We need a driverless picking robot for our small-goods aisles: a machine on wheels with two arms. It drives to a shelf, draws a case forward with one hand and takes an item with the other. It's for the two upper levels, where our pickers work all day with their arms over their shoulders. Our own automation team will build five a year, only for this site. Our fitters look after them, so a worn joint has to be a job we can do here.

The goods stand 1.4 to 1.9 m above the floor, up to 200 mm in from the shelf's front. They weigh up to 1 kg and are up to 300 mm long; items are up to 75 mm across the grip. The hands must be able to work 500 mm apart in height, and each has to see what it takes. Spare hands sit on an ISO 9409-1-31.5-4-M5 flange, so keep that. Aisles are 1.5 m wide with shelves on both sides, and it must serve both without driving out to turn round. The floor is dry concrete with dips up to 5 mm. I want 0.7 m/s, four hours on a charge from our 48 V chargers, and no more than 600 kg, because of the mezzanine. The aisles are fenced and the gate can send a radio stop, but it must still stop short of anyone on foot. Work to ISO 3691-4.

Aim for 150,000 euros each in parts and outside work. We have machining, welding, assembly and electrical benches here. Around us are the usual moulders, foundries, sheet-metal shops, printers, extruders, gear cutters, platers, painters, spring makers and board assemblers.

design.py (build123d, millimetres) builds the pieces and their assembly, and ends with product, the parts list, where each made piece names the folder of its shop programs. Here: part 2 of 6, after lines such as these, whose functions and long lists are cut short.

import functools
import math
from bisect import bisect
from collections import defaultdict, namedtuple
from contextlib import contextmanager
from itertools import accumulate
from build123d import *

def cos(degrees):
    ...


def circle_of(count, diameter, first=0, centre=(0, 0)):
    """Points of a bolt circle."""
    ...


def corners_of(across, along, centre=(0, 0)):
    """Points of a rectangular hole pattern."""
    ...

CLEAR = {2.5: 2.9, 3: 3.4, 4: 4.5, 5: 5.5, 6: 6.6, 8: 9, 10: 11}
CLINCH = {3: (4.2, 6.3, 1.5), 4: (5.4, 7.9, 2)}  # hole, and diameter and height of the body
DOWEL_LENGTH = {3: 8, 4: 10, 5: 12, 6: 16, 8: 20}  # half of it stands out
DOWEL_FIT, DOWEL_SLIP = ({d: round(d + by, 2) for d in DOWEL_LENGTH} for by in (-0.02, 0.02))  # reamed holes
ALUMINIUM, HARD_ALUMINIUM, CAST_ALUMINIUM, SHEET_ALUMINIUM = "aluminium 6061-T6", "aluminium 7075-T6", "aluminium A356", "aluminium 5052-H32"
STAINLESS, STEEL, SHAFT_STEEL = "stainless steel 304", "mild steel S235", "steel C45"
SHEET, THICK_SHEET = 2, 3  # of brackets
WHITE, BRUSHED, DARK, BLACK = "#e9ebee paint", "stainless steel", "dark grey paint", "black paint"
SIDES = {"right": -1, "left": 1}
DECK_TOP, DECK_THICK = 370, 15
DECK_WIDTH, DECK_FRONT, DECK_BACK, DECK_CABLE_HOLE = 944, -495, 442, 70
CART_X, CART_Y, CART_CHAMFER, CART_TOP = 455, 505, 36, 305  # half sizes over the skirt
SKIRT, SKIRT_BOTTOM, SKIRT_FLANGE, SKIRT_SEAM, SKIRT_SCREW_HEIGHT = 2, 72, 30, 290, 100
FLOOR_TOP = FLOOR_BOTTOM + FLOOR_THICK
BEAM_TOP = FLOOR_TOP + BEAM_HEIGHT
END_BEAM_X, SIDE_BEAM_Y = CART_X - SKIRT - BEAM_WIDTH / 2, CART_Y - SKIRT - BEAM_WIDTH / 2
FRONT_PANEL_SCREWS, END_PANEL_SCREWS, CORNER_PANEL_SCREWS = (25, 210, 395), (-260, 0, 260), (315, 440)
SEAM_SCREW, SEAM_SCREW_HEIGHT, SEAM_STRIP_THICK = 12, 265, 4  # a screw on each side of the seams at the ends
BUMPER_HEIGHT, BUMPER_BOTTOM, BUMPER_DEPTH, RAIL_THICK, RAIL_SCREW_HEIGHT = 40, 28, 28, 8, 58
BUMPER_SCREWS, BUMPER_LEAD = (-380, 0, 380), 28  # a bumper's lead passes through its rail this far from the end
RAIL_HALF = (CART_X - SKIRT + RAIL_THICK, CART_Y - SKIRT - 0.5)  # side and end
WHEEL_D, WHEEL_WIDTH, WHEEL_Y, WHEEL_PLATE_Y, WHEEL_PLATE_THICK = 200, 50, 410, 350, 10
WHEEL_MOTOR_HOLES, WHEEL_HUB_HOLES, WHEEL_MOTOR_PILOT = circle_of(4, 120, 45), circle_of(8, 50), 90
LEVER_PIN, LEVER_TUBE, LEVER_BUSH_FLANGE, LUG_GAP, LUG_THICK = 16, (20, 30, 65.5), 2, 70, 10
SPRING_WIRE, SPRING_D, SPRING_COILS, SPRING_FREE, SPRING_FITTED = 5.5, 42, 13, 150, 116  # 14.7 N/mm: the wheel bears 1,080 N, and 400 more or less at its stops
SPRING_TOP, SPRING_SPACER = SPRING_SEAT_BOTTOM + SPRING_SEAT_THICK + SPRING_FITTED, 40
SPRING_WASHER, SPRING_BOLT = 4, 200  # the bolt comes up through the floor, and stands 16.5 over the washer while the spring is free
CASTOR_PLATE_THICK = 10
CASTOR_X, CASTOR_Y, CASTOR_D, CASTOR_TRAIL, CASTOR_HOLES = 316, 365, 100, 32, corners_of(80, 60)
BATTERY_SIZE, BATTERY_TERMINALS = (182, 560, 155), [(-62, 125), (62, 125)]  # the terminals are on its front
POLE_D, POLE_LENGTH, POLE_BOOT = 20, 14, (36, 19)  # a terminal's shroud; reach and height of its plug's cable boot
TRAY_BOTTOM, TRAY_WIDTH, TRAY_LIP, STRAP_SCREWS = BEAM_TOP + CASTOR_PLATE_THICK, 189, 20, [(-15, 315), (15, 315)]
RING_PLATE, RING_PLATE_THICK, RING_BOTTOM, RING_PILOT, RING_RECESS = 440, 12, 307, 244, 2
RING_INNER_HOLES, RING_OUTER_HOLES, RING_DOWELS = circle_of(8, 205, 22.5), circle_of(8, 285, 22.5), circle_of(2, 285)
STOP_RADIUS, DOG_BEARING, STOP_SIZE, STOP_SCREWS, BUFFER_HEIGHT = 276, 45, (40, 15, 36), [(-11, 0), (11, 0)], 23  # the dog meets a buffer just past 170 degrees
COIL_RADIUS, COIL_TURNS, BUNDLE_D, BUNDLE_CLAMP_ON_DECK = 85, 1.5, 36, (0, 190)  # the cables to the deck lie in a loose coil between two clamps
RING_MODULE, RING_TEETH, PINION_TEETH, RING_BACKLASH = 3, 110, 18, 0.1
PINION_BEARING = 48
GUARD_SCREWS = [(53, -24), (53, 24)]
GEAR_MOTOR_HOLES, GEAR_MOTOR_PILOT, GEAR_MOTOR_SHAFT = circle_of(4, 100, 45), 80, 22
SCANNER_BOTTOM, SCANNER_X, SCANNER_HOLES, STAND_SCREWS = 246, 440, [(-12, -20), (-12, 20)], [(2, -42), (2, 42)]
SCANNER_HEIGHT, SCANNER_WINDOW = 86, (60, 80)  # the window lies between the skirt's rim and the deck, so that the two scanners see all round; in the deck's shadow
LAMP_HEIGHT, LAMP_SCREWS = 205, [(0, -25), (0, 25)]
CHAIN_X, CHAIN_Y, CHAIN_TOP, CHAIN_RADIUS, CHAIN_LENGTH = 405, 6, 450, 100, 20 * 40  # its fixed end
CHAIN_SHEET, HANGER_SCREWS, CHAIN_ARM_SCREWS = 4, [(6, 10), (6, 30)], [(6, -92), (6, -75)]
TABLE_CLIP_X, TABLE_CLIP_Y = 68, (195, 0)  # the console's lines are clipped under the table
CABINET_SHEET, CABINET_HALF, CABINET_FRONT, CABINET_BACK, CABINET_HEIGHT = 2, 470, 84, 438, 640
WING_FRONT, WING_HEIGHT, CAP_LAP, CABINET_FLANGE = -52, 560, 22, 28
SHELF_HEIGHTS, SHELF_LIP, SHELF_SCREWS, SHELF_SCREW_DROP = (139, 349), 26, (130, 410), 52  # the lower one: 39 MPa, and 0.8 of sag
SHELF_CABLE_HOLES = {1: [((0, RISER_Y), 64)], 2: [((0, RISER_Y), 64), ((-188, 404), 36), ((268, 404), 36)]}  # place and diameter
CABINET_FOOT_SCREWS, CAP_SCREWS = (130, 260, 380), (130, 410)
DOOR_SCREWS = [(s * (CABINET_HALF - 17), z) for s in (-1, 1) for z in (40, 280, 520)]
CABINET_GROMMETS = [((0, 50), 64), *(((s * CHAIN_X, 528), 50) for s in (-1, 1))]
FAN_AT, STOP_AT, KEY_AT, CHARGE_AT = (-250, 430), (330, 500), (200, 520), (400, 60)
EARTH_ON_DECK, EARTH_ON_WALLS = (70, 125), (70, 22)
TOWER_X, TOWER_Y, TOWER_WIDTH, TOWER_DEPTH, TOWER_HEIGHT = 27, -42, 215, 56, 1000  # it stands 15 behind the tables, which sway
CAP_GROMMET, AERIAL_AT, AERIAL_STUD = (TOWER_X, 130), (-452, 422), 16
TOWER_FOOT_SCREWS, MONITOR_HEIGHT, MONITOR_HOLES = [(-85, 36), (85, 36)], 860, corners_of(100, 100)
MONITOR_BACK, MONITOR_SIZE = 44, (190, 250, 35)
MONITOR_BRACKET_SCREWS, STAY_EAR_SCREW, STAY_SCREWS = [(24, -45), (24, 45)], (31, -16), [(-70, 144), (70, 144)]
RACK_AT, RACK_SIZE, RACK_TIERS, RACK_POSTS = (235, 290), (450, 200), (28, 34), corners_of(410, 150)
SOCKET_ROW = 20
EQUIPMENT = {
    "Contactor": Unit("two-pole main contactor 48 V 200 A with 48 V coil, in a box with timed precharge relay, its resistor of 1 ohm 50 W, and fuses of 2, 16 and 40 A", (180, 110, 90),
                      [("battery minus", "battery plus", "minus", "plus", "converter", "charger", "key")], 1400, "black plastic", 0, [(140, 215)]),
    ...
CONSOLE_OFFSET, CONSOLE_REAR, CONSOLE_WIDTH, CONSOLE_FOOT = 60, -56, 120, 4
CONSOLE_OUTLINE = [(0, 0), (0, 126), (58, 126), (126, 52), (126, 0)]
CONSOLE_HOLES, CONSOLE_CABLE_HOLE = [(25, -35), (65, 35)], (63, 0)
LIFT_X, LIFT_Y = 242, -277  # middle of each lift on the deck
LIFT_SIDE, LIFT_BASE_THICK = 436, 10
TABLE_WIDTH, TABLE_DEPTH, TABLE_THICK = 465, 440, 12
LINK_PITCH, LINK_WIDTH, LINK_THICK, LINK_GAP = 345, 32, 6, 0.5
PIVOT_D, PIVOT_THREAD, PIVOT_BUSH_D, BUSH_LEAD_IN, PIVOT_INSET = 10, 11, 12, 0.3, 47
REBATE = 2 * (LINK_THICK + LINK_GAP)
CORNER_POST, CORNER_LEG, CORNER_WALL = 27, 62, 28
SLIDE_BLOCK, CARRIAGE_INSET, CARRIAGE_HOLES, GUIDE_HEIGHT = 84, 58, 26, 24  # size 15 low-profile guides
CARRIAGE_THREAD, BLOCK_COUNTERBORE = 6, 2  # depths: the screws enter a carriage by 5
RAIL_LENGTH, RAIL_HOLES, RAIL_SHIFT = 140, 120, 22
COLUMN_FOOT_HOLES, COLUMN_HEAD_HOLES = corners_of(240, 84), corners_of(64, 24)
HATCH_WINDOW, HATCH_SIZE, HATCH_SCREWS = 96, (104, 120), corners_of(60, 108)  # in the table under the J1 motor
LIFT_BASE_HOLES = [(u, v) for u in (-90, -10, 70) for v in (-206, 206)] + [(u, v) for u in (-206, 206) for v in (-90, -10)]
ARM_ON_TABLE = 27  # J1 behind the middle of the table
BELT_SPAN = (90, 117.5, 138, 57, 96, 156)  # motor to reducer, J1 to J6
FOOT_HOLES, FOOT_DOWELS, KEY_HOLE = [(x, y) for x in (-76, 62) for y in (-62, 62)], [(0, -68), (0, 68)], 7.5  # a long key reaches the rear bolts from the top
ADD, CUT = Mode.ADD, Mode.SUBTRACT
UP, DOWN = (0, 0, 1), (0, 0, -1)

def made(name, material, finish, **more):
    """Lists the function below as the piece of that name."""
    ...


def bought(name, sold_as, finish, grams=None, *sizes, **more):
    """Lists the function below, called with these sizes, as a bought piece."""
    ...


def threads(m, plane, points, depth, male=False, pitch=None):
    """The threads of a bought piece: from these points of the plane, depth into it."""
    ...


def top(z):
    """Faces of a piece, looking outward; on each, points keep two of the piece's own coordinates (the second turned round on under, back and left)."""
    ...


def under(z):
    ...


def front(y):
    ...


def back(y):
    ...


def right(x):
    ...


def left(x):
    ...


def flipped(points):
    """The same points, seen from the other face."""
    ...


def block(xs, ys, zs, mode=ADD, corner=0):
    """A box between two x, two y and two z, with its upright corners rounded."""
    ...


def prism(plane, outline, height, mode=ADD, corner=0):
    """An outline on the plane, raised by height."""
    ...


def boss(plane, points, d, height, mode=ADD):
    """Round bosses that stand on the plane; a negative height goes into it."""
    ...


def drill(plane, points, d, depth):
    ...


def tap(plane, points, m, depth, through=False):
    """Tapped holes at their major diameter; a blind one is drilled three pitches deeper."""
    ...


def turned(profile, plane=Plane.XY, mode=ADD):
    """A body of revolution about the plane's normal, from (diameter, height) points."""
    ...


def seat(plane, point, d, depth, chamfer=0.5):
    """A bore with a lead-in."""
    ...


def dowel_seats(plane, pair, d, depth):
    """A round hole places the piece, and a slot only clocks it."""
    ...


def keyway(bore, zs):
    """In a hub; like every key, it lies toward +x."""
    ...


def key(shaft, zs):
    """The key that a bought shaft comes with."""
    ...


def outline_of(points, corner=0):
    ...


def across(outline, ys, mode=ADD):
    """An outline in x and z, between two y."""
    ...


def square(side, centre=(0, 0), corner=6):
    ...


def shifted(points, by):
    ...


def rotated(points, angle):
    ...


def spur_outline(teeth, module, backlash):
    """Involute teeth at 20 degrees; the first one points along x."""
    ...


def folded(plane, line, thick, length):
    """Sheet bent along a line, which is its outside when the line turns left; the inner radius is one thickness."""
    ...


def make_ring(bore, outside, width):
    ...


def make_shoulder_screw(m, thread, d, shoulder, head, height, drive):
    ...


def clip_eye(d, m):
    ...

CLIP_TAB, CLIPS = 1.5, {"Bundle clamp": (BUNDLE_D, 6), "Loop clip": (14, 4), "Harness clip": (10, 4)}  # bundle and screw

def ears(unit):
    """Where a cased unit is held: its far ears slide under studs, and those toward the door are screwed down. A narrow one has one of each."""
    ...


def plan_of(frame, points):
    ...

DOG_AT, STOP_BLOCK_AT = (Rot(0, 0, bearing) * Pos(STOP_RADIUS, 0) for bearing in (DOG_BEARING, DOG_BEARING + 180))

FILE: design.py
@bought("Lever bush", "flanged PTFE-lined bronze bush 16 x 20 x 22", "bronze", material="phosphor bronze")
def make_lever_bush():
    fit = LEVER_TUBE[0] + 0.04
    with BuildPart() as bush:
        turned([(LEVER_PIN, -20), (fit - 1, -20), (fit, -19), (fit, 0), (27, 0), (27, LEVER_BUSH_FLANGE), (LEVER_PIN, LEVER_BUSH_FLANGE)])
    return bush.part


@made("Wheel spring", "spring steel", "blackened steel")
def make_wheel_spring():
    return make_ring(SPRING_D - 2 * SPRING_WIRE, SPRING_D, SPRING_FITTED)


bought("Lever pin", "hardened shoulder screw 16 x 90, M12, ISO 7379", "blackened steel", None, 12, 18, LEVER_PIN, LUG_GAP + 2 * LUG_THICK, 24, 11, 8,
       material=SHAFT_STEEL, threads=threads(12, top(0), [(0, 0)], 18, male=True))(make_shoulder_screw)
for name, outside, length in (("Spring spacer", 16, SPRING_SPACER), ("Spring guide", 28, SPRING_TOP - FLOOR_TOP - SPRING_SPACER), ("Spring washer", 44, SPRING_WASHER)):
    bought(name, f"steel spacer 10.5 x {outside} x {length:g}", "zinc steel", None, 10.5, outside, length, material=STEEL)(make_ring)


@bought("Spring bolt", f"ISO4017 M10x{SPRING_BOLT}", "zinc steel")
def make_spring_bolt():
    """Threaded all along: its nut starts on the slack spring, and draws it down until the washer meets the guide."""
    with BuildPart() as bolt:
        prism(top(0), circle_of(6, 16 / cos(30)), 6.4)
        turned([(0, -SPRING_BOLT), (8.8, -SPRING_BOLT), (10, 0.6 - SPRING_BOLT), (10, 0), (0, 0)])
    return bolt.part


@made("Castor plate", STEEL, DARK)
def make_castor_plate():
    with BuildPart() as plate:
        block((-122, 122), (-60, 60), (0, CASTOR_PLATE_THICK), corner=8)
        tap(top(CASTOR_PLATE_THICK), CASTOR_HOLES, 8, CASTOR_PLATE_THICK, through=True)
        tap(top(CASTOR_PLATE_THICK), shifted(STRAP_SCREWS, (0, -CASTOR_Y)), 6, CASTOR_PLATE_THICK, through=True)
    return plate.part


CASTOR = "swivel castor, polyurethane wheel 100 x 32, 250 kg"


@bought("Castor top", CASTOR, "zinc steel", 420)
def make_castor_top():  # top and fork have their origin on the floor, under the swivel; the wheel has it at its own centre
    with BuildPart() as plate:
        block((-50, 50), (-40, 40), (BEAM_TOP - 4, BEAM_TOP), corner=8)
        turned([(0, BEAM_TOP - 4), (64, BEAM_TOP - 4), (64, 112), (16, 112), (16, 106.9), (30, 106.9), (30, 104), (0, 104)])
        drill(top(BEAM_TOP), CASTOR_HOLES, CLEAR[8], 4)
    return plate.part


@bought("Castor fork", CASTOR, "zinc steel", 330)
def make_castor_fork():
    axle = [(CASTOR_TRAIL, CASTOR_D / 2)]
    with BuildPart() as fork:
        across(outline_of([(-30, 111.95), (-30, 100), (CASTOR_TRAIL - 12, 38), (CASTOR_TRAIL + 14, 38), (CASTOR_TRAIL + 14, 60), (30, 111.95)]), (-21, 21))
        block((-40, 60), (-17, 17), (0, 107), CUT)
        drill(top(112), [(0, 0)], 16.1, 6)
        boss(front(21), axle, 12, 42)
    return fork.part


@bought("Castor wheel", CASTOR, "#8a2f22 plastic", 480)
def make_castor_wheel():
    with BuildPart() as wheel:
        turned([(12.1, -16.9), (26, -16.9), (30, -8), (70, -8), (76, -16), (CASTOR_D - 6, -16), (CASTOR_D, -11), (CASTOR_D, 11), (CASTOR_D - 6, 16), (76, 16), (70, 8), (30, 8), (26, 16.9), (12.1, 16.9)])
    return wheel.part


GEAR_MOTOR = "AC servo gear motor 200 V 400 W, planetary 40:1, keyed shaft 22 in taper roller bearings for 5 kN, with brake and absolute encoder"
WHEEL_MOTOR = "AC servo wheel drive 200 V 400 W, planetary 40:1, output flange in its own wheel bearings for 650 kg, with brake and absolute encoder with safety-rated sine-cosine tracks"


def servo_on_gearbox(z):
    """The motor that hangs under a gearbox from that height."""
    block((-30, 30), (-30, 30), (z - 112, z), corner=7)
    boss(under(z - 112), [(0, 0)], 54, 22)  # encoder
    block((-10, 10), (30, 39), (z - 105, z - 80))  # socket


@bought("Gear motor", GEAR_MOTOR, BLACK, 4600)
def make_gear_motor():  # the flange is at z = 0
    with BuildPart() as case:
        block((-45, 45), (-45, 45), (-10, 0), corner=8)
        turned([(0, 3), (GEAR_MOTOR_PILOT - 1, 3), (GEAR_MOTOR_PILOT - 0.02, 2.5), (GEAR_MOTOR_PILOT - 0.02, -80), (0, -80)])
        servo_on_gearbox(-80)
        drill(top(3), [(0, 0)], GEAR_MOTOR_SHAFT + 0.1, 33)
        drill(top(0), GEAR_MOTOR_HOLES, CLEAR[6], 10)
    return case.part


@bought("Gear motor shaft", GEAR_MOTOR, "steel", 250)
def make_gear_motor_shaft():
    d = GEAR_MOTOR_SHAFT
    with BuildPart() as shaft:
        turned([(0, -29.9), (d - 0.02, -29.9), (d - 0.02, 54.5), (d - 1, 55), (0, 55)])
        key(d, (14, 52))
    return shaft.part


WHEEL_FROM_MOTOR = WHEEL_Y - WHEEL_PLATE_Y
WHEEL_WEB = (WHEEL_FROM_MOTOR + 14, WHEEL_FROM_MOTOR + 22)


@bought("Wheel motor", WHEEL_MOTOR, BLACK, 4900)
def make_wheel_motor():
    """Its gearbox reaches into the wheel, so that the bearings lie in the tread's plane; the flange is at z = 0."""
    nose, d = WHEEL_WEB[0] - 4, WHEEL_MOTOR_PILOT - 0.05
    with BuildPart() as case:
        block((-52, 52), (-52, 52), (-10, 0), corner=8)
        turned([(0, nose), (d - 2, nose), (d, nose - 1), (d, -25), (0, -25)])
        servo_on_gearbox(-25)
        drill(top(nose), [(0, 0)], 63.1, 30)
        drill(top(0), WHEEL_MOTOR_HOLES, CLEAR[8], 10)
    return case.part


@bought("Wheel motor flange", WHEEL_MOTOR, "steel", 700, threads=threads(6, top(WHEEL_WEB[0]), WHEEL_HUB_HOLES, 14))
def make_wheel_motor_flange():
    face = WHEEL_WEB[0]
    with BuildPart() as flange:
        turned([(0, face - 33.9), (63, face - 33.9), (63, face), (31.47, face), (31.47, face + 3.5), (30.5, face + 4), (0, face + 4)])
        drill(top(face), WHEEL_HUB_HOLES, 6, 14)
    return flange.part


@bought("Drive wheel", "drive wheel 200 x 50, polyurethane on a steel cup, pilot 31.5 and eight holes on 50", "#8a2f22 plastic", 4200)
def make_drive_wheel():  # z runs from the wheel motor's flange
    near, far, (inside, outside) = WHEEL_FROM_MOTOR - WHEEL_WIDTH / 2, WHEEL_FROM_MOTOR + WHEEL_WIDTH / 2, WHEEL_WEB
    with BuildPart() as wheel:
        turned([(31.5, inside), (150, inside), (160, near), (WHEEL_D - 8, near), (WHEEL_D, near + 5), (WHEEL_D, far - 5), (WHEEL_D - 8, far), (160, far), (156, outside), (31.5, outside)])
        drill(top(outside), WHEEL_HUB_HOLES, CLEAR[6], outside - inside)
    return wheel.part


SLEWING_RING = "sealed slewing ring, four-point ball, external gear module 3, 110 teeth"
RING_HEIGHT = DECK_TOP - DECK_THICK - RING_BOTTOM


@bought("Slewing ring inner", SLEWING_RING, "blackened steel", 7600)
def make_slewing_ring_inner():
    with BuildPart() as ring:
        turned([(170, 0), (RING_PILOT - 0.05, 0), (RING_PILOT - 0.05, 18), (256, 24), (244, 30), (244, RING_HEIGHT - 6), (170, RING_HEIGHT - 6)])
        drill(top(RING_HEIGHT - 6), RING_INNER_HOLES, CLEAR[8], RING_HEIGHT)
        drill(top(RING_HEIGHT - 6), RING_INNER_HOLES, 14.5, 11)
    return ring.part


@bought("Slewing ring outer", SLEWING_RING, "blackened steel", 11000, threads=threads(8, top(RING_HEIGHT), RING_OUTER_HOLES, 18))
def make_slewing_ring_outer():
    with BuildPart() as ring:
        extrude(top(16) * spur_outline(RING_TEETH, RING_MODULE, RING_BACKLASH), 28)
        boss(top(6), [(0, 0)], 312, RING_HEIGHT - 6)
        turned([(0, 0), (244.2, 0), (244.2, 17.95), (256.2, 24), (244.2, 30.05), (244.2, RING_HEIGHT), (0, RING_HEIGHT)], mode=CUT)
        drill(top(RING_HEIGHT), RING_OUTER_HOLES, 8, 18)
        drill(top(RING_HEIGHT), RING_DOWELS, DOWEL_FIT[8], DOWEL_LENGTH[8] / 2)
    return ring.part


PINION_SPAN = (12, 26, 55)  # from the gear motor's flange: hub, teeth, end


@made("Pinion", SHAFT_STEEL, "blackened steel")
def make_pinion():
    hub, teeth, end = PINION_SPAN
    with BuildPart() as pinion:
        extrude(top(teeth) * spur_outline(PINION_TEETH, RING_MODULE, RING_BACKLASH), end - teeth)
        boss(top(hub), [(0, 0)], 42, teeth - hub)
        drill(top(end), [(0, 0)], GEAR_MOTOR_SHAFT, end - hub)
        keyway(GEAR_MOTOR_SHAFT, (hub, end))
        tap(right(21), [(0, 19)], 5, 9, through=True)
    return pinion.part


@made("Pinion guard", STAINLESS, BRUSHED)
def make_pinion_guard():
    """Keeps fingers out of the mesh; x runs outward from the pinion's axis."""
    with BuildPart() as guard:
        folded(top(6), [(-22, -38), (38, -38), (38, 38), (-22, 38)], SHEET, RING_HEIGHT - RING_RECESS - 9)
        folded(front(31), [(36, 12), (36, 0), (62, 0)], SHEET, 62)
        drill(top(SHEET), GUARD_SCREWS, CLEAR[5], SHEET)
        drill(top(SHEET), rotated(GEAR_MOTOR_HOLES[:1], -PINION_BEARING), 9, SHEET)  # clears a screw of the motor
    return guard.part


@bought("Battery", "LiFePO4 battery 24 V 100 Ah, 150 A, 300 A for 5 s, with touch-proof keyed front sockets, 160 A breaker as its isolator, protection circuit and thermistor", "#27343f plastic", 23000)
def make_battery():
    width, length, height = BATTERY_SIZE
    with BuildPart() as battery:
        block((-width / 2, width / 2), (-length / 2, length / 2), (0, height))
        fillet(battery.edges().filter_by(Axis.Y), 4)
        for point in BATTERY_TERMINALS:  # the contact lies deep in its shroud, whose groove the plug latches in
            turned([(0, 0), (POLE_D, 0), (POLE_D, 3), (POLE_D - 1.4, 3), (POLE_D - 1.4, 6), (POLE_D, 6), (POLE_D, POLE_LENGTH), (9, POLE_LENGTH), (9, 2), (0, 2)], Plane(front(-length / 2).location * Pos(*point)))
        block((50, 74), (-length / 2 - 3, -length / 2), (28, 62))  # breaker
        block((56, 68), (-length / 2 - 12, -length / 2), (47, 54))
        for s in (-1, 1):  # a grip in each end
            block((-50, 50), (s * (length / 2 - 25), s * length / 2), (70, 100), CUT)
    return battery.part


@bought("Battery plug", "insulated right-angle battery plug for 35 mm2, 200 A, touch-proof, keyed, with snap latch", "black plastic", 60, material="PA6")
def make_battery_plug():
    reach, high = POLE_BOOT
    with BuildPart() as plug:
        boss(top(1), [(0, 0)], POLE_D + 5, high + 9)
        boss(right(0), [(0, high)], 16, reach)
        drill(right(reach), [(0, high)], 12, reach)  # the lead is crimped to the contact at its end
        turned([(0, 0), (POLE_D + 0.1, 0), (POLE_D + 0.1, 3), (POLE_D - 0.8, 6), (POLE_D + 0.1, 6), (POLE_D + 0.1, POLE_LENGTH), (0, POLE_LENGTH)], mode=CUT)
    return plug.part


@made("Battery tray", STEEL, DARK)
def make_battery_tray():
    """The battery slides out along it, behind a front panel and past the scanner."""
    x, half = TRAY_WIDTH / 2, CASTOR_Y + 55
    with BuildPart() as tray:
        folded(front(half), [(-x, TRAY_LIP), (-x, 0), (x, 0), (x, TRAY_LIP)], THICK_SHEET, 2 * half)
        drill(top(THICK_SHEET), STRAP_SCREWS + flipped(STRAP_SCREWS), CLEAR[6], THICK_SHEET)
    return tray.part


PAD_THICK = 1.5


@bought("Battery pad", "self-adhesive cellular rubber strip 56 x 20 x 2.2", "black rubber", material="rubber EPDM")
def make_battery_pad():  # as it is squeezed between strap and battery, by a third
    with BuildPart() as pad:
        block((-28, 28), (-10, 10), (0, PAD_THICK))
    return pad.part


@made("Battery strap", STAINLESS, BRUSHED)
def make_battery_strap():
    """Holds one end of a battery down and in."""
    y, high = BATTERY_SIZE[1] / 2 + PAD_THICK + THICK_SHEET, BATTERY_SIZE[2] + PAD_THICK + THICK_SHEET
    with BuildPart() as strap:
        folded(right(-30), [(STRAP_SCREWS[0][1] + 10, THICK_SHEET), (y, THICK_SHEET), (y, high), (y - 32, high)], THICK_SHEET, 60)
        drill(top(THICK_SHEET), STRAP_SCREWS, CLEAR[6], THICK_SHEET)
    return strap.part


FRONT_PANEL_LENGTH = CART_X - CART_CHAMFER - 1
BEVEL = 20  # of the skirt's top edge at the cart's ends
SEAM_FACES = (Plane((0, 0, SEAM_SCREW_HEIGHT), (1, 0, 0), (0, -1, 0)), Plane((0, BEVEL / 2, CART_TOP - BEVEL / 2), (1, 0, 0), (0, -1, 1)))  # wall and bevel


@made("Front panel", STAINLESS, BRUSHED)
def make_front_panel():  # like the other panels: its outside is y = 0, and it is seen from -y
    with BuildPart() as panel:
        folded(right(-FRONT_PANEL_LENGTH / 2), [(SKIRT_FLANGE, CART_TOP), (0, CART_TOP), (0, SKIRT_BOTTOM)], SKIRT, FRONT_PANEL_LENGTH)
        drill(front(0), [(x - FRONT_PANEL_SCREWS[1], SKIRT_SCREW_HEIGHT) for x in FRONT_PANEL_SCREWS], CLEAR[4], SKIRT)
    return panel.part


def bevelled(start, length):
    folded(right(start), [(BEVEL + 20, CART_TOP), (BEVEL, CART_TOP), (0, CART_TOP - BEVEL), (0, SKIRT_BOTTOM)], SKIRT, length)


@made("End panel", STAINLESS, BRUSHED)
def make_end_panel():
    with BuildPart() as panel:
        bevelled(0.5 - SKIRT_SEAM, 2 * SKIRT_SEAM - 1)
        block((-34, 34), (-1, 60), (SCANNER_BOTTOM - 6, CART_TOP + 1), CUT)  # the scanner looks out here
        drill(front(0), [(x, SKIRT_SCREW_HEIGHT) for x in END_PANEL_SCREWS], CLEAR[4], SKIRT)
        for face in SEAM_FACES:
            drill(face, seam_screws(-1), CLEAR[4], SKIRT)
    return panel.part


def seam_screws(beyond):
    return [(s * (SKIRT_SEAM + beyond * SEAM_SCREW), 0) for s in (1, -1)]


@made("Seam strip", STAINLESS, BRUSHED)
def make_seam_strip():
    """Keeps the tops of end and corner panel in line, from behind."""
    with BuildPart() as strip:
        block((-SEAM_SCREW - 10, SEAM_SCREW + 10), (-10, 10), (0, SEAM_STRIP_THICK), corner=3)
        tap(top(SEAM_STRIP_THICK), [(-SEAM_SCREW, 0), (SEAM_SCREW, 0)], 4, SEAM_STRIP_THICK, through=True)
    return strip.part


FACET_START = CART_Y - CART_CHAMFER
FACET = Plane((FACET_START + CART_CHAMFER / 2, CART_CHAMFER / 2, LAMP_HEIGHT), (1, 1, 0), (1, -1, 0))


@made("Right corner panel", STAINLESS, BRUSHED)
def make_right_corner_panel():
    with BuildPart() as panel:
        bevelled(SKIRT_SEAM + 0.5, FACET_START - SKIRT_SEAM - 5.5)
        folded(top(SKIRT_BOTTOM), [(FACET_START - 10, 0), (FACET_START, 0), (CART_Y - 1, CART_CHAMFER - 1)], SKIRT, CART_TOP - BEVEL - 4 - SKIRT_BOTTOM)
        # Facet, bevel and rim meet in a mitre, which closes the corner
        edge, rim = (CART_CHAMFER / 2 - SKIRT) / cos(45), CART_TOP - LAMP_HEIGHT
        prism(FACET, [(-20, 0), (edge, 0), (edge, rim), (3, rim), (-20, rim - 16)], -SKIRT)
        prism(SEAM_FACES[1], shifted([(-10, -10), (-2, -10), (12, 10), (-10, 10)], (FACET_START, 0)), -SKIRT)
        folded(right(FACET_START - 10), [(BEVEL + 8, CART_TOP), (BEVEL, CART_TOP), (BEVEL - 3, CART_TOP - 3)], SKIRT, 22)
        prism(top(CART_TOP), shifted([(-10, BEVEL + 4), (19, BEVEL + 4), (30, CART_CHAMFER - 1), (-10, CART_CHAMFER - 1)], (FACET_START, 0)), -SKIRT)
        drill(front(0), [(x, SKIRT_SCREW_HEIGHT) for x in CORNER_PANEL_SCREWS], CLEAR[4], SKIRT)
        for face in SEAM_FACES:
            drill(face, seam_screws(1)[:1], CLEAR[4], SKIRT)
        drill(FACET, LAMP_SCREWS, CLINCH[3][0], SKIRT)
        drill(FACET, [(0, -8)], 8.5, SKIRT)
    return panel.part


@made("Left corner panel", STAINLESS, BRUSHED)
def make_left_corner_panel():
    with BuildPart() as panel:
        add(mirror(make_right_corner_panel(), Plane.YZ, mode=Mode.PRIVATE))
    return panel.part


CORNER_LAMP = "LED direction lamp 24 V 1 W, amber"


@bought("Corner lamp", CORNER_LAMP, "black plastic", 25)
def make_corner_lamp():
    with BuildPart() as lamp:
        block((-19, 19), (-30, 30), (0, 3), corner=3)
        block((-18, 18), (-20, 20), (3, 8), corner=2)
        block((-5, 5), (-42, -30), (0, 8))  # plug
        drill(top(3), LAMP_SCREWS, CLEAR[3], 3)
    return lamp.part


@bought("Corner lens", CORNER_LAMP, "#d98a12 plastic", 6)
def make_corner_lens():
    with BuildPart() as lens:
        extrude(top(8) * square(32, (0, 2), 3), 5, taper=10)
    return lens.part


def bumper_rail(half):
    with BuildPart() as rail:
        block((-half, half), (-RAIL_THICK, 0), (BUMPER_BOTTOM + 2, BUMPER_BOTTOM + 2 + BUMPER_HEIGHT))
        holes = [(x, RAIL_SCREW_HEIGHT) for x in BUMPER_SCREWS]
        drill(front(-RAIL_THICK), holes, CLEAR[4], RAIL_THICK)
        drill(front(-RAIL_THICK), holes, 8.5, 2.5)
        drill(front(-RAIL_THICK), [(half - BUMPER_LEAD, RAIL_SCREW_HEIGHT)], 9, RAIL_THICK)
    return rail.part


@made("Side rail", ALUMINIUM, "aluminium")
def make_side_rail():
    return bumper_rail(RAIL_HALF[0])


@made("End rail", ALUMINIUM, "aluminium")
def make_end_rail():
    return bumper_rail(RAIL_HALF[1])


def make_bumper(half):
    """A hollow rubber section with a tape switch in it, mitred at both ends."""
    low, high, out = BUMPER_BOTTOM, BUMPER_BOTTOM + BUMPER_HEIGHT, -BUMPER_DEPTH
    with BuildPart() as bumper:
        with BuildSketch(right(-half - 40)) as section:
            Polygon((0, low), (0, high), (out, high), (out, low), align=None)
            fillet(section.vertices().group_by(Axis.X)[0], 14)
            with Locations((out / 2, (low + high) / 2)):
                SlotOverall(28, 17, rotation=90, mode=CUT)
        extrude(amount=2 * half + 80)
        prism(top(0), [(-half, 0), (-half + out, out), (half - out, out), (half, 0)], 100, Mode.INTERSECT)
    return bumper.part


for name, half in (("Side bumper", CART_X), ("End bumper", CART_Y)):
    bought(name, "self-adhesive safety edge 40 x 28 with two-channel contact strip, cut to length", "black rubber", None, half - SKIRT + RAIL_THICK - 0.1, material="rubber EPDM")(make_bumper)

@made("Scanner stand", STAINLESS, BRUSHED)
def make_scanner_stand():  # x runs outward from the middle of the end beam
    high = SCANNER_BOTTOM - BEAM_TOP
    with BuildPart() as stand:
        folded(front(30), [(14, high), (-19, high), (-19, 0), (14, 0)], THICK_SHEET, 60)
        block((-8, 14), (-50, 50), (0, THICK_SHEET), corner=3)  # its screws lie beside the scanner
        drill(top(THICK_SHEET), STAND_SCREWS, CLEAR[4], THICK_SHEET)
        drill(top(high), shifted(SCANNER_HOLES, (SCANNER_X - END_BEAM_X, 0)), CLEAR[4], THICK_SHEET)
    return stand.part


SCANNER = "safety laser scanner 24 V 8 W, type 3, PL d, 270 degrees, switched protective fields to 3 m, response 80 ms, OSSD pair, and ranges to 30 m by Ethernet"


@bought("Scanner", SCANNER, "black plastic", 500, threads=threads(4, under(0), SCANNER_HOLES, 8))
def make_scanner():
    low, high = SCANNER_WINDOW
    with BuildPart() as scanner:
        block((-30, 30), (-30, 30), (0, 42), corner=5)
        turned([(0, 42), (48, 42), (48, low), (54, high), (56, high), (56, SCANNER_HEIGHT), (0, SCANNER_HEIGHT)])
        drill(under(0), SCANNER_HOLES, 4, 8)
    return scanner.part


def sockets_of(unit):
    """By name: x and z of each socket on the unit's back, and its width."""
    (width, _, height), rows = unit.size, unit.sockets
    pitch = min((width - 6) / max(map(len, rows)), 40)
    return {name: (pitch * (k - (len(row) - 1) / 2), 0.7 * height + SOCKET_ROW * ((len(rows) - 1) / 2 - j), 0.7 * pitch) for j, row in enumerate(rows) for k, name in enumerate(row)}


def make_cased_unit(unit):
    """A case with a mounting foot, cooling slots on top, and rows of keyed sockets toward the door."""
    (width, depth, height), (far, near) = unit.size, ears(unit)
    with BuildPart() as case:
        block((-width / 2, width / 2), (-depth / 2, depth / 2), (0, height), corner=3)
        block((10 - width / 2, width / 2 - 10), (-depth / 2 - 16, depth / 2 + 16), (0, 2), corner=4)
        drill(top(2), near, CLEAR[5], 2)
        with BuildSketch():
            with Locations(*shifted(far, (0, -10))):
                SlotCenterToCenter(20, 6.2, rotation=90)
        extrude(amount=2, mode=CUT)
        with BuildSketch(top(height)):
            with GridLocations(1, depth / 9, 1, 7):
                SlotOverall(0.6 * width, 4)
        extrude(amount=-2, mode=CUT)
        with BuildSketch(back(depth / 2)):
            for x, z, wide in sockets_of(unit).values():
                with Locations((x, -z)):
                    RectangleRounded(wide, 14, 2)
        extrude(amount=4)
    return case.part


for name, unit in EQUIPMENT.items():
    bought(name, unit.sold_as, unit.finish, unit.grams, unit)(make_cased_unit)
bought("Foot stud", "shoulder screw 6 x 2.1, M5", "stainless steel", None, 5, 8, 6, 2.1, 11, 3, 3, material=STAINLESS, threads=threads(5, top(0), [(0, 0)], 8, male=True))(make_shoulder_screw)


# ======================================================================== deck, cabinet and tower; z = 0 is the top of the deck

def equipment_holes(shelf):
    return [p for unit in EQUIPMENT.values() if unit.shelf == shelf for at in unit.at for row in ears(unit) for p in shifted(row, at)]


FOOT_SCREW_X = CABINET_HALF - 17
INSIDE_HALF = CABINET_HALF - CABINET_SHEET
COIL_END = Pos(*BUNDLE_CLAMP_ON_DECK) * Rot(0, 0, 90) * Pos(0, -clip_eye(*CLIPS["Bundle clamp"])[0])  # the clamp on the deck


@made("Deck", ALUMINIUM, "aluminium")
def make_deck():
    with BuildPart() as deck:
        block((-DECK_WIDTH / 2, DECK_WIDTH / 2), (DECK_FRONT, DECK_BACK), (-DECK_THICK, 0), corner=6)
        face = top(0)
        drill(face, [(0, 0)], DECK_CABLE_HOLE, DECK_THICK)
        drill(face, RING_OUTER_HOLES, CLEAR[8], DECK_THICK)
        drill(face, RING_OUTER_HOLES, 15, 8.5)
        dowel_seats(face, RING_DOWELS, 8, DECK_THICK)
        tap(face, plan_of(DOG_AT, STOP_SCREWS), 8, DECK_THICK, through=True)
        tap(face, plan_of(COIL_END, [(0, 0)]), 6, DECK_THICK, through=True)
        tap(face, [p for s in (-1, 1) for p in shifted(LIFT_BASE_HOLES, (s * LIFT_X, LIFT_Y))], 6, DECK_THICK, through=True)
        feet = [(s * FOOT_SCREW_X, y) for s in (-1, 1) for y in CABINET_FOOT_SCREWS] + shifted(TOWER_FOOT_SCREWS, (TOWER_X, TOWER_Y))
        tap(face, feet + equipment_holes(0) + [EARTH_ON_DECK], 5, DECK_THICK, through=True)
    return deck.part


@made("Left cabinet side", STAINLESS, BRUSHED)
def make_left_cabinet_side():
    """It runs on forward as a wing, which guards the gap behind the lift."""
    x, t, high = CABINET_HALF, CABINET_SHEET, WING_HEIGHT + CAP_LAP
    with BuildPart() as side:
        prism(right(x - t), [(WING_FRONT, 5), (CABINET_BACK - 8, 5), (CABINET_BACK - 8, high), (CABINET_FRONT, high), (CABINET_FRONT, WING_HEIGHT - 0.5), (WING_FRONT, WING_HEIGHT - 0.5)], t)
        folded(front(CABINET_BACK - 34), [(x - CABINET_FLANGE, 0), (x, 0), (x, 10)], t, CABINET_BACK - 34 - CABINET_FRONT - 30)
        folded(top(5), [(x, CABINET_BACK - 12), (x, CABINET_BACK), (x - CABINET_FLANGE, CABINET_BACK)], t, WING_HEIGHT - 6)
        drill(top(t), [(FOOT_SCREW_X, y) for y in CABINET_FOOT_SCREWS], CLEAR[5], t)
        drill(back(CABINET_BACK), flipped(DOOR_SCREWS[3:]), CLINCH[4][0], t)
        drill(right(x), [(y, WING_HEIGHT + CAP_LAP / 2) for y in CAP_SCREWS], CLINCH[4][0], t)
        drill(right(x), [(y, z - SHELF_SCREW_DROP) for y in SHELF_SCREWS for z in SHELF_HEIGHTS], CLEAR[4], t)
    return side.part


@made("Right cabinet side", STAINLESS, BRUSHED)
def make_right_cabinet_side():
    with BuildPart() as side:
        add(mirror(make_left_cabinet_side(), Plane.YZ, mode=Mode.PRIVATE))
    return side.part


@made("Cabinet front", STAINLESS, BRUSHED)
def make_cabinet_front():
    x, y = INSIDE_HALF, CABINET_FRONT
    with BuildPart() as wall:
        folded(top(1), [(-x, y + 25), (-x, y), (x, y), (x, y + 25)], CABINET_SHEET, WING_HEIGHT + CAP_LAP - 1)
        for point, d in CABINET_GROMMETS:
            drill(front(y), [point], d, CABINET_SHEET)
        drill(front(y), [EARTH_ON_WALLS, *(p for s in (-1, 1) for p in shifted(HANGER_SCREWS, (s * CHAIN_X, CHAIN_TOP)))], CLEAR[5], CABINET_SHEET)
    return wall.part


def shelf(number):
    x, near, far = INSIDE_HALF, CABINET_FRONT + 4, CABINET_BACK - 6
    with BuildPart() as sheet:
        folded(front(far - 8), [(x, -SHELF_SCREW_DROP - 9), (x, 0), (-x, 0), (-x, -SHELF_SCREW_DROP - 9)], CABINET_SHEET, far - near - 32)
        folded(right(6 - x), [(far, -SHELF_LIP), (far, 0), (near, 0), (near, -SHELF_LIP)], CABINET_SHEET, 2 * x - 12)
        drill(top(0), equipment_holes(number), CLEAR[5], CABINET_SHEET)
        drill(right(x), [(y, -SHELF_SCREW_DROP) for y in SHELF_SCREWS], CLINCH[4][0], 2 * x)
        for point, d in SHELF_CABLE_HOLES[number]:
            drill(top(0), [point], d, CABINET_SHEET)
    return sheet.part


@made("Lower shelf", STAINLESS, BRUSHED)
def make_lower_shelf():
    return shelf(1)


@made("Upper shelf", STAINLESS, BRUSHED)
def make_upper_shelf():
    return shelf(2)


@made("Shelf strip", STAINLESS, BRUSHED)
def make_shelf_strip():
    """Stiffens the cabinet's side where a shelf is screwed to it."""
    with BuildPart() as strip:
        block((CABINET_FRONT, CABINET_BACK - 2), (-6, 6), (0, SHEET))
        drill(top(SHEET), [(y, 0) for y in SHELF_SCREWS], CLEAR[4], SHEET)
    return strip.part


SENSOR_ARM_SCREWS, SENSOR_ARM_SHEET = [(-440, 593), (-440, 616)], 4
CAP_WELD_NUTS = shifted(RACK_POSTS, RACK_AT) + shifted(STAY_SCREWS, (TOWER_X, TOWER_Y))


@made("Cabinet cap", STAINLESS, BRUSHED)
def make_cabinet_cap():
    t = CABINET_SHEET
    x, near, far = CABINET_HALF + t, CABINET_FRONT - t, CABINET_BACK + 2 * t
    with BuildPart() as cap:
        folded(front(far - 2 * t - 0.5), [(x, WING_HEIGHT), (x, CABINET_HEIGHT), (-x, CABINET_HEIGHT), (-x, WING_HEIGHT)], t, far - near - 4 * t - 1)
        folded(right(2 * t + 0.5 - x), [(far, WING_HEIGHT), (far, CABINET_HEIGHT), (near, CABINET_HEIGHT), (near, WING_HEIGHT)], t, 2 * x - 4 * t - 1)
        drill(right(x), [(y, WING_HEIGHT + CAP_LAP / 2) for y in CAP_SCREWS], CLEAR[4], 2 * x)
        drill(top(CABINET_HEIGHT), CAP_WELD_NUTS, CLEAR[5], t)
        drill(front(near), SENSOR_ARM_SCREWS, CLINCH[4][0], t)
        drill(top(CABINET_HEIGHT), [CAP_GROMMET], 25, t)
        drill(top(CABINET_HEIGHT), [AERIAL_AT], 13, t)
    return cap.part


@bought("Aerial", "low two-band aerial for WLAN and radio stop, with M12 stud and two leads", "#6d6a66 plastic", 40, threads=threads(12, top(0), [(0, 0)], AERIAL_STUD, male=True))
def make_aerial():
    with BuildPart() as aerial:
        turned([(0, -AERIAL_STUD), (11, -AERIAL_STUD), (12, 0.5 - AERIAL_STUD), (12, 0), (28, 0), (26, 14), (0, 14)])
        fillet(aerial.edges().sort_by(Axis.Z)[-1], 6)
    return aerial.part


FAN_HOLES = corners_of(105, 105)


@made("Cabinet door", STAINLESS, BRUSHED)
def make_cabinet_door():
    with BuildPart() as door:
        with BuildSketch():
            with Locations((0, WING_HEIGHT / 2 + 1)):
                RectangleRounded(2 * CABINET_HALF - 4, WING_HEIGHT - 4, 3)
            with Locations(FAN_AT, (-230, 55), (230, 200)), GridLocations(1, 12, 1, 7):
                SlotOverall(84, 6, mode=CUT)
        extrude(amount=CABINET_SHEET)
        drill(top(CABINET_SHEET), DOOR_SCREWS + shifted(FAN_HOLES, FAN_AT), CLEAR[4], CABINET_SHEET)
        drill(top(CABINET_SHEET), [STOP_AT, KEY_AT], 22.3, CABINET_SHEET)
        drill(top(CABINET_SHEET), [CHARGE_AT], 30.5, CABINET_SHEET)
        drill(top(CABINET_SHEET), [EARTH_ON_WALLS], CLEAR[5], CABINET_SHEET)
    return door.part


@bought("Fan", "axial fan 120 x 25, 24 V 4 W, with finger guard", "black plastic", 190, threads=threads(4, top(0), FAN_HOLES, 10))
def make_fan():
    with BuildPart() as fan:
        block((-60, 60), (-60, 60), (-25, 0), corner=6)
        drill(top(0), [(0, 0)], 114, 25)
        boss(top(-3), [(0, 0)], 44, -20)
        for angle in (0, 60, 120):
            prism(top(-23), rotated([(-58, -3), (58, -3), (58, 3), (-58, 3)], angle + 15), 3)
        for d in range(54, 114, 12):
            turned([(d, -23), (d + 3, -23), (d + 3, -21), (d, -21)])
        drill(top(0), FAN_HOLES, 4, 25)
    return fan.part


def panel_body(d, depth):
    """What a door fitting has behind the sheet, with the catch that holds it."""
    return [(0, -depth), (d, -depth), (d, -8), (d + 1.2, -CABINET_SHEET), (d, -CABINET_SHEET), (d, 0), (d + 8, 0)]


@bought("Stop button", "emergency stop button 22 mm, two normally closed contacts 24 V 2 A, snap-in", "#c0281e plastic", 55)
def make_stop_button():
    with BuildPart() as button:
        turned([*panel_body(22, 45), (30, 10), (20, 10), (20, 18), (40, 18), (40, 26), (30, 32), (0, 32)])
    return button.part


@bought("Key switch", "key switch 22 mm, two positions, 48 V 2 A, snap-in", "black plastic", 60)
def make_key_switch():
    with BuildPart() as switch:
        turned([*panel_body(22, 45), (30, 8), (22, 10), (0, 10)])
        block((-1, 1), (-5, 5), (4, 10), CUT)
    return switch.part


@bought("Charging socket", "touch-proof keyed charging socket 48 V 50 A, with pilot contact, snap-in", "black plastic", 70)
def make_charging_socket():
    with BuildPart() as socket:
        turned([*panel_body(30.2, 30), (38.2, 5), (0, 5)])
        drill(top(5), [(-6, 0), (6, 0)], 7, 18)
    return socket.part


def make_grommet(hole, sheet):
    with BuildPart() as grommet:
        turned([(hole - 8, 3), (hole + 4, 3), (hole + 6, 0), (hole, 0), (hole, -sheet), (hole + 3.6, -sheet), (hole, -sheet - 3), (hole - 8, -sheet - 3)])
    return grommet.part


for hole, sheet in ((DECK_CABLE_HOLE, DECK_THICK), (64, CABINET_SHEET), (50, CABINET_SHEET), (36, CABINET_SHEET), (25, CABINET_SHEET), (20, CONSOLE_FOOT)):
    bought(f"Grommet {hole}", f"rubber grommet for a {hole} mm hole in {sheet} mm sheet", "black rubber", None, hole, sheet, material="rubber EPDM")(make_grommet)


TOWER_INSIDE = TOWER_WIDTH / 2 - THICK_SHEET
TOWER_SIDE_SCREWS = shifted(MONITOR_BRACKET_SCREWS, (0, MONITOR_HEIGHT)) + shifted([STAY_EAR_SCREW], (0, CABINET_HEIGHT + SHEET))


@made("Tower", STAINLESS, BRUSHED)
def make_tower():
    """Shields the monitor from the elbows; its origin is the foot of its face."""
    half = TOWER_WIDTH / 2
    with BuildPart() as tower:
        folded(top(6), [(-half, TOWER_DEPTH), (-half, 0), (half, 0), (half, TOWER_DEPTH)], THICK_SHEET, TOWER_HEIGHT - 6)
        for side in (-1, 1):
            line = [(half - 36, 0), (half, 0), (half, 12)] if side > 0 else [(-half, 12), (-half, 0), (36 - half, 0)]
            folded(front(TOWER_DEPTH), line, THICK_SHEET, TOWER_DEPTH - 14)
        drill(top(THICK_SHEET), TOWER_FOOT_SCREWS, CLEAR[5], THICK_SHEET)
        drill(right(half), TOWER_SIDE_SCREWS, CLEAR[4], TOWER_WIDTH)
    return tower.part


@made("Tower stay", STAINLESS, BRUSHED)
def make_tower_stay():  # it ties the tower to the cabinet's cap
    x = TOWER_INSIDE
    with BuildPart() as stay:
        folded(front(TOWER_DEPTH - 4), [(x, -28), (x, 0), (-x, 0), (-x, -28)], SHEET, TOWER_DEPTH - 14)
        block((12 - x, x - 12), (TOWER_DEPTH - 10, STAY_SCREWS[0][1] + 10), (-SHEET, 0), corner=5)
        drill(right(x), [STAY_EAR_SCREW], CLINCH[4][0], 2 * x)
        drill(top(0), STAY_SCREWS, CLEAR[5], SHEET)
    return stay.part


@made("Monitor bracket", STAINLESS, BRUSHED)
def make_monitor_bracket():
    x = TOWER_INSIDE
    with BuildPart() as bracket:
        folded(top(-65), [(x, 10), (x, MONITOR_BACK), (-x, MONITOR_BACK), (-x, 10)], SHEET, 130)
        drill(right(x), MONITOR_BRACKET_SCREWS, CLINCH[4][0], 2 * x)
        drill(back(MONITOR_BACK), MONITOR_HOLES, CLEAR[4], SHEET)
    return bracket.part


@bought("Monitor", "touch monitor 10.4 inch, upright, 24 V 18 W, VESA 100", "#39455c plastic", 1600, threads=threads(4, under(0), MONITOR_HOLES, 9))
def make_monitor():
    width, height, depth = MONITOR_SIZE
    with BuildPart() as monitor:
        block((-width / 2, width / 2), (-height / 2, height / 2), (0, depth), corner=6)
        block((-79, 79), (-105.5, 105.5), (depth - 1.5, depth), CUT)
        drill(under(0), MONITOR_HOLES, 4, 9)
    return monitor.part


@made("Rack tray", SHEET_ALUMINIUM, BLACK)
def make_rack_tray():
    half, deep = RACK_SIZE[0] / 2, RACK_SIZE[1] / 2
    with BuildPart() as tray:
        folded(right(-half), [(-deep, 16), (-deep, 0), (deep, 0), (deep, 16)], SHEET, 2 * half)
        drill(top(SHEET), RACK_POSTS, CLEAR[5], SHEET)
    return tray.part


for name, height in zip(("Lower rack post", "Upper rack post"), RACK_TIERS):
    bought(name, f"aluminium spacer tube 5.3 x 14 x {height}", "aluminium", None, 5.3, 14, height, material=ALUMINIUM)(make_ring)


@bought("Keyboard", "wireless keyboard", "black plastic", 550)
def make_keyboard():
    with BuildPart() as keyboard:
        block((-180, 180), (-70, 70), (0, 14), corner=8)
        with BuildSketch(top(14)):
            with GridLocations(1, 24, 1, 5):
                RectangleRounded(336, 20, 2)
        extrude(amount=4)
    return keyboard.part


@bought("Trackball", "wireless trackball", "#1f2a36 plastic", 150)
def make_trackball():
    with BuildPart() as trackball:
        with BuildSketch():
            SlotOverall(125, 84)
        extrude(amount=34)
        fillet(trackball.edges().group_by(Axis.Z)[-1], 28)
        turned([(0, 34), (34, 34), (30, 39), (22, 42), (12, 44), (0, 44)], Plane((-10, 0, -2)))
    return trackball.part


SENSOR_SCREWS = [(-421, 580), (-421, 604)]


@made("Sensor arm", STAINLESS, BRUSHED)
def make_sensor_arm():
    """Holds the sensor over the front of the right wing."""
    y, t = CABINET_FRONT - CABINET_SHEET, SENSOR_ARM_SHEET
    with BuildPart() as arm:
        folded(top(571), [(-425, y), (-466, y), (-466, WING_FRONT + 14), (-408, WING_FRONT + 14)], t, 56)
        drill(front(y - t), SENSOR_ARM_SCREWS, CLEAR[4], t)
        drill(front(WING_FRONT + 14), SENSOR_SCREWS, CLEAR[4], t)
    return arm.part


@bought("Lift sensor", "two-beam photoelectric sensor 24 V 1 W", "#9aa0a6 plastic", 110, threads=threads(4, back(0), flipped(SENSOR_SCREWS), 9))
def make_lift_sensor():  # it sees the right table's edge go by, and the computer checks the lift's height against that
    with BuildPart() as sensor:
        across(outline_of([(-440, 496), (-390, 496), (-390, 560), (-412, 613), (-440, 613)], 5), (-14, 0))
        for z in (508, 528):
            block((-432, -398), (-15, -9), (z, z + 9), CUT)
        drill(back(0), flipped(SENSOR_SCREWS), 4, 9)
    return sensor.part


CONSOLE_SLOPE = Plane((92, 0, CONSOLE_FOOT + 89), (0, 1, 0), (74, 0, 68))
PANEL_SCREWS = [(-44, 0), (44, 0)]


@made("Console foot", STAINLESS, BRUSHED)
def make_console_foot():
    with BuildPart() as foot:
        block((-3, CONSOLE_OUTLINE[-1][0] + 3), (-CONSOLE_WIDTH / 2 - 3, CONSOLE_WIDTH / 2 + 3), (0, CONSOLE_FOOT), corner=2)
        tap(top(CONSOLE_FOOT), CONSOLE_HOLES, 4, CONSOLE_FOOT, through=True)
        drill(top(CONSOLE_FOOT), [CONSOLE_CABLE_HOLE], 20, CONSOLE_FOOT)
    return foot.part


@made("Console hood", STAINLESS, BRUSHED)
def make_console_hood():
    with BuildPart() as hood:
        folded(front(CONSOLE_WIDTH / 2 - SHEET), shifted(CONSOLE_OUTLINE[::-1], (0, CONSOLE_FOOT)), SHEET, CONSOLE_WIDTH - 2 * SHEET)
        extrude(CONSOLE_SLOPE * outline_of([(-36, -17), (36, -17), (36, 17), (-36, 17)], 2), -SHEET, mode=CUT)
        drill(CONSOLE_SLOPE, PANEL_SCREWS, CLINCH[3][0], SHEET)
    return hood.part


@made("Console side", STAINLESS, BRUSHED)
def make_console_side():
    with BuildPart() as side:
        with BuildSketch() as outline:
            Polygon(*CONSOLE_OUTLINE[::-1], align=None)
            fillet([v for v in outline.vertices() if v.Y > 0], 2 * SHEET)
        extrude(amount=SHEET)
    return side.part


PANEL = "digital vacuum gauge with 4 mm port, and spring-return brake release key with joint selector, panel unit 24 V 1 W"


@bought("Console panel", PANEL, "#dfe2e6 plastic", 70)
def make_console_panel():
    with BuildPart() as panel:
        block((-50, 50), (-21, 21), (0, 2), corner=3)
        block((-35, 35), (-16, 16), (-24, 0), corner=2)
        boss(top(2), [(-28, 0)], 17, 5)
        block((-30, -26), (-8, 8), (7, 13))
        drill(top(2), PANEL_SCREWS, CLEAR[3], 2)
    return panel.part


@bought("Console display", PANEL, "#1d1d30 plastic", 5)
def make_console_display():
    with BuildPart() as display:
        block((-14, 37), (-15, 15), (2, 4), corner=2)
    return display.part


# ======================================================================== lifts

def link_bar():
    with BuildSketch() as outline:
        with Locations((LINK_PITCH / 2, 0)):
            SlotCenterToCenter(LINK_PITCH, LINK_WIDTH)
    return outline.sketch


@made("Outer link", STAINLESS, BRUSHED)
def make_outer_link():
    with BuildPart() as link:
        extrude(link_bar(), LINK_THICK)
        for k in (0, 1, 2):
            seat(top(LINK_THICK), (k * LINK_PITCH / 2, 0), PIVOT_BUSH_D, LINK_THICK, BUSH_LEAD_IN)
    return link.part


@made("Inner link", STAINLESS, BRUSHED)
def make_inner_link():
    with BuildPart() as link:
        extrude(link_bar(), LINK_THICK)
        for x in (0, LINK_PITCH):
            seat(top(LINK_THICK), (x, 0), PIVOT_BUSH_D, LINK_THICK, BUSH_LEAD_IN)
        tap(top(LINK_THICK), [(LINK_PITCH / 2, 0)], 8, LINK_THICK, through=True)
    return link.part


@bought("Link bush", "PTFE-lined bronze bush 10 x 12 x 6", "bronze", material="phosphor bronze")
def make_link_bush():  # it is pressed in flush, against the press's table
    fit = PIVOT_BUSH_D + 0.04
    with BuildPart() as bush:
        turned([(PIVOT_D, 0), (fit - 0.4, 0), (fit, 0.6), (fit, LINK_THICK), (PIVOT_D, LINK_THICK)])
    return bush.part


for name, shoulder in (("Corner pivot", REBATE + 0.2), ("Middle pivot", LINK_THICK + LINK_GAP + 0.2)):
    bought(name, f"hardened low-head shoulder screw 10 x {shoulder:g}, M8 with locking patch", "stainless steel", None, 8, PIVOT_THREAD, PIVOT_D, shoulder, 15, 2, 4,
           material="stainless steel 420", threads=threads(8, top(0), [(0, 0)], PIVOT_THREAD, male=True))(make_shoulder_screw)
bought("Pivot spacer", "bronze spacer ring 10 x 16 x 6", "bronze", None, PIVOT_D, 16, LINK_THICK, material="phosphor bronze")(make_ring)


def corner_outline(reach, inner, hollow=()):
    """A corner post with a rebate for the links on each of its two faces; inner closes the outline, and hollow are its inside corners."""
    leg = [(CORNER_POST, 0), (CORNER_POST, REBATE), (reach, REBATE)]
    with BuildSketch() as outline:
        Polygon((0, 0), *leg, *inner, *[(y, x) for x, y in reversed(leg)], align=None)
        fillet([v for v in outline.vertices() if (round(v.X), round(v.Y)) in ((CORNER_POST, REBATE), (REBATE, CORNER_POST))], 4.1)
        fillet([outline.vertices().sort_by_distance(p)[0] for p in ((0, 0), *hollow)], 7)
    return outline.sketch


def pivot_threads(depth, through):
    tap(front(REBATE), [(PIVOT_INSET, 0)], 8, depth, through)
    tap(left(REBATE), [(PIVOT_INSET, 0)], 8, depth, through)


def carriage_holes(diagonal):
    """The four holes over a carriage that runs along an edge, or along the diagonal."""
    return circle_of(4, CARRIAGE_HOLES * math.sqrt(2), 0 if diagonal else 45, (CARRIAGE_INSET, CARRIAGE_INSET))


@made("Corner block", HARD_ALUMINIUM, "aluminium")
def make_corner_block():
    with BuildPart() as corner:
        extrude(corner_outline(CORNER_LEG, [(CORNER_LEG, CORNER_WALL), (CORNER_WALL, CORNER_WALL), (CORNER_WALL, CORNER_LEG)], [(CORNER_WALL, CORNER_WALL)]), LINK_WIDTH / 2, both=True)
        pivot_threads(CORNER_WALL - REBATE, True)
    return corner.part


@made("Slide block", HARD_ALUMINIUM, "aluminium")
def make_slide_block():
    with BuildPart() as corner:
        extrude(corner_outline(SLIDE_BLOCK, [(SLIDE_BLOCK, SLIDE_BLOCK - 10), (SLIDE_BLOCK - 10, SLIDE_BLOCK)]), LINK_WIDTH / 2, both=True)
        pivot_threads(13, False)
        drill(top(LINK_WIDTH / 2), carriage_holes(False) + carriage_holes(True), CLEAR[4], LINK_WIDTH)
        drill(top(LINK_WIDTH / 2), carriage_holes(False) + carriage_holes(True), 7.5, BLOCK_COUNTERBORE)
    return corner.part


@made("Fixed foot", ALUMINIUM, "aluminium")
def make_fixed_foot():  # takes the place of a guide under the fixed corner
    with BuildPart() as foot:
        block((-22, 22), (-22, 22), (0, GUIDE_HEIGHT), corner=4)
        drill(top(GUIDE_HEIGHT), corners_of(CARRIAGE_HOLES, CARRIAGE_HOLES), CLEAR[4], GUIDE_HEIGHT)
    return foot.part


GUIDE = "linear guide, 15 mm rail 140 long with one low-profile carriage"


@bought("Guide rail", GUIDE, "steel", 175)
def make_guide_rail():
    with BuildPart() as rail:
        prism(right(-RAIL_LENGTH / 2), [(-7.5, 0), (7.5, 0), (7.5, 5), (6, 7), (7.5, 9), (7.5, 12.5), (-7.5, 12.5), (-7.5, 9), (-6, 7), (-7.5, 5)], RAIL_LENGTH)
        drill(top(12.5), [(-RAIL_HOLES / 2, 0), (RAIL_HOLES / 2, 0)], CLEAR[4], 12.5)
        drill(top(12.5), [(-RAIL_HOLES / 2, 0), (RAIL_HOLES / 2, 0)], 7.5, 5.5)
    return rail.part


@bought("Guide carriage", GUIDE, "steel", 150, threads=threads(4, top(GUIDE_HEIGHT), corners_of(CARRIAGE_HOLES, CARRIAGE_HOLES), CARRIAGE_THREAD))
def make_guide_carriage():
    with BuildPart() as carriage:
        prism(right(-28), [(-17, 4.5), (-7.55, 4.5), (-7.55, 5), (-6.07, 7), (-7.55, 9), (-7.55, 12.55), (7.55, 12.55), (7.55, 9), (6.07, 7), (7.55, 5), (7.55, 4.5), (17, 4.5), (17, GUIDE_HEIGHT), (-17, GUIDE_HEIGHT)], 56)
        drill(top(GUIDE_HEIGHT), corners_of(CARRIAGE_HOLES, CARRIAGE_HOLES), 4, CARRIAGE_THREAD)
    return carriage.part


def lift_corner(number, side=LIFT_SIDE):
    """The frame of a corner block, counted round from the fixed one, when the scissors are that wide."""
    return Pos(side * (number in (1, 2)) - LIFT_SIDE / 2, side * (number in (2, 3)) - LIFT_SIDE / 2) * Rot(0, 0, 90 * number)


def carriage_at(number, side=LIFT_SIDE):
    """The middle of a corner's carriage, with x the way it runs as the lift rises."""
    return lift_corner(number, side) * Pos(CARRIAGE_INSET, CARRIAGE_INSET) * Rot(0, 0, (0, 90, 45, 0)[number])


GUIDE_HOLES = plan_of(lift_corner(0), carriage_holes(False)) + [p for n in (1, 2, 3) for p in plan_of(carriage_at(n), [(RAIL_SHIFT + s * RAIL_HOLES / 2, 0) for s in (-1, 1)])]


@made("Lift base", ALUMINIUM, "aluminium")
def make_lift_base():
    with BuildPart() as base:
        block((-LIFT_SIDE / 2, LIFT_SIDE / 2), (-LIFT_SIDE / 2, LIFT_SIDE / 2), (0, LIFT_BASE_THICK), corner=4)
        face = top(LIFT_BASE_THICK)
        drill(face, LIFT_BASE_HOLES, CLEAR[6], LIFT_BASE_THICK)
        tap(face, GUIDE_HOLES, 4, LIFT_BASE_THICK, through=True)
        tap(face, COLUMN_FOOT_HOLES, 6, LIFT_BASE_THICK, through=True)
    return base.part


ARM_AT = Pos(0, ARM_ON_TABLE) * Rot(0, 0, -90)
HATCH_AT = (0, ARM_ON_TABLE + BELT_SPAN[0])
CONSOLE_AT = {side: Pos(s * CONSOLE_OFFSET, CONSOLE_REAR) * Rot(0, 0, -90) for side, s in SIDES.items()}
CHAIN_ON_TABLE = {side: (s * (CHAIN_X - 2 * CHAIN_RADIUS - LIFT_X), CHAIN_Y - LIFT_Y) for side, s in SIDES.items()}
TABLE_CLIPS = {side: [Plane((s * TABLE_CLIP_X, y, 0), (0, -s, 0), DOWN).location * Pos(0, -clip_eye(*CLIPS["Harness clip"])[0]) for y in TABLE_CLIP_Y] for side, s in SIDES.items()}


def lift_table(side):
    with BuildPart() as table:
        block((-TABLE_WIDTH / 2, TABLE_WIDTH / 2), (-TABLE_DEPTH / 2, TABLE_DEPTH / 2), (0, TABLE_THICK), corner=3)
        tap(under(0), flipped(GUIDE_HOLES), 4, TABLE_THICK, through=True)
        tap(top(TABLE_THICK), plan_of(ARM_AT, FOOT_HOLES), 8, TABLE_THICK, through=True)
        drill(top(TABLE_THICK), plan_of(CONSOLE_AT[side], CONSOLE_HOLES), CLEAR[4], TABLE_THICK)
        drill(top(TABLE_THICK), plan_of(CONSOLE_AT[side], [CONSOLE_CABLE_HOLE]), 34, TABLE_THICK)
        drill(top(TABLE_THICK), plan_of(ARM_AT, FOOT_DOWELS), DOWEL_FIT[6], TABLE_THICK)
        drill(top(TABLE_THICK), COLUMN_HEAD_HOLES, CLEAR[6], TABLE_THICK)
        extrude(square(HATCH_WINDOW, HATCH_AT, 10), TABLE_THICK, mode=CUT)  # the J1 motor and its belt are changed through this window
        tap(top(TABLE_THICK), shifted(HATCH_SCREWS, HATCH_AT), 4, TABLE_THICK, through=True)
        tap(top(TABLE_THICK), shifted(CHAIN_ARM_SCREWS, CHAIN_ON_TABLE[side]), 5, TABLE_THICK, through=True)
        for clip in TABLE_CLIPS[side]:
            clip_thread(clip, TABLE_THICK)
    return table.part


@made("Right table", ALUMINIUM, "aluminium")
def make_right_table():
    return lift_table("right")


@made("Left table", ALUMINIUM, "aluminium")
def make_left_table():
    return lift_table("left")
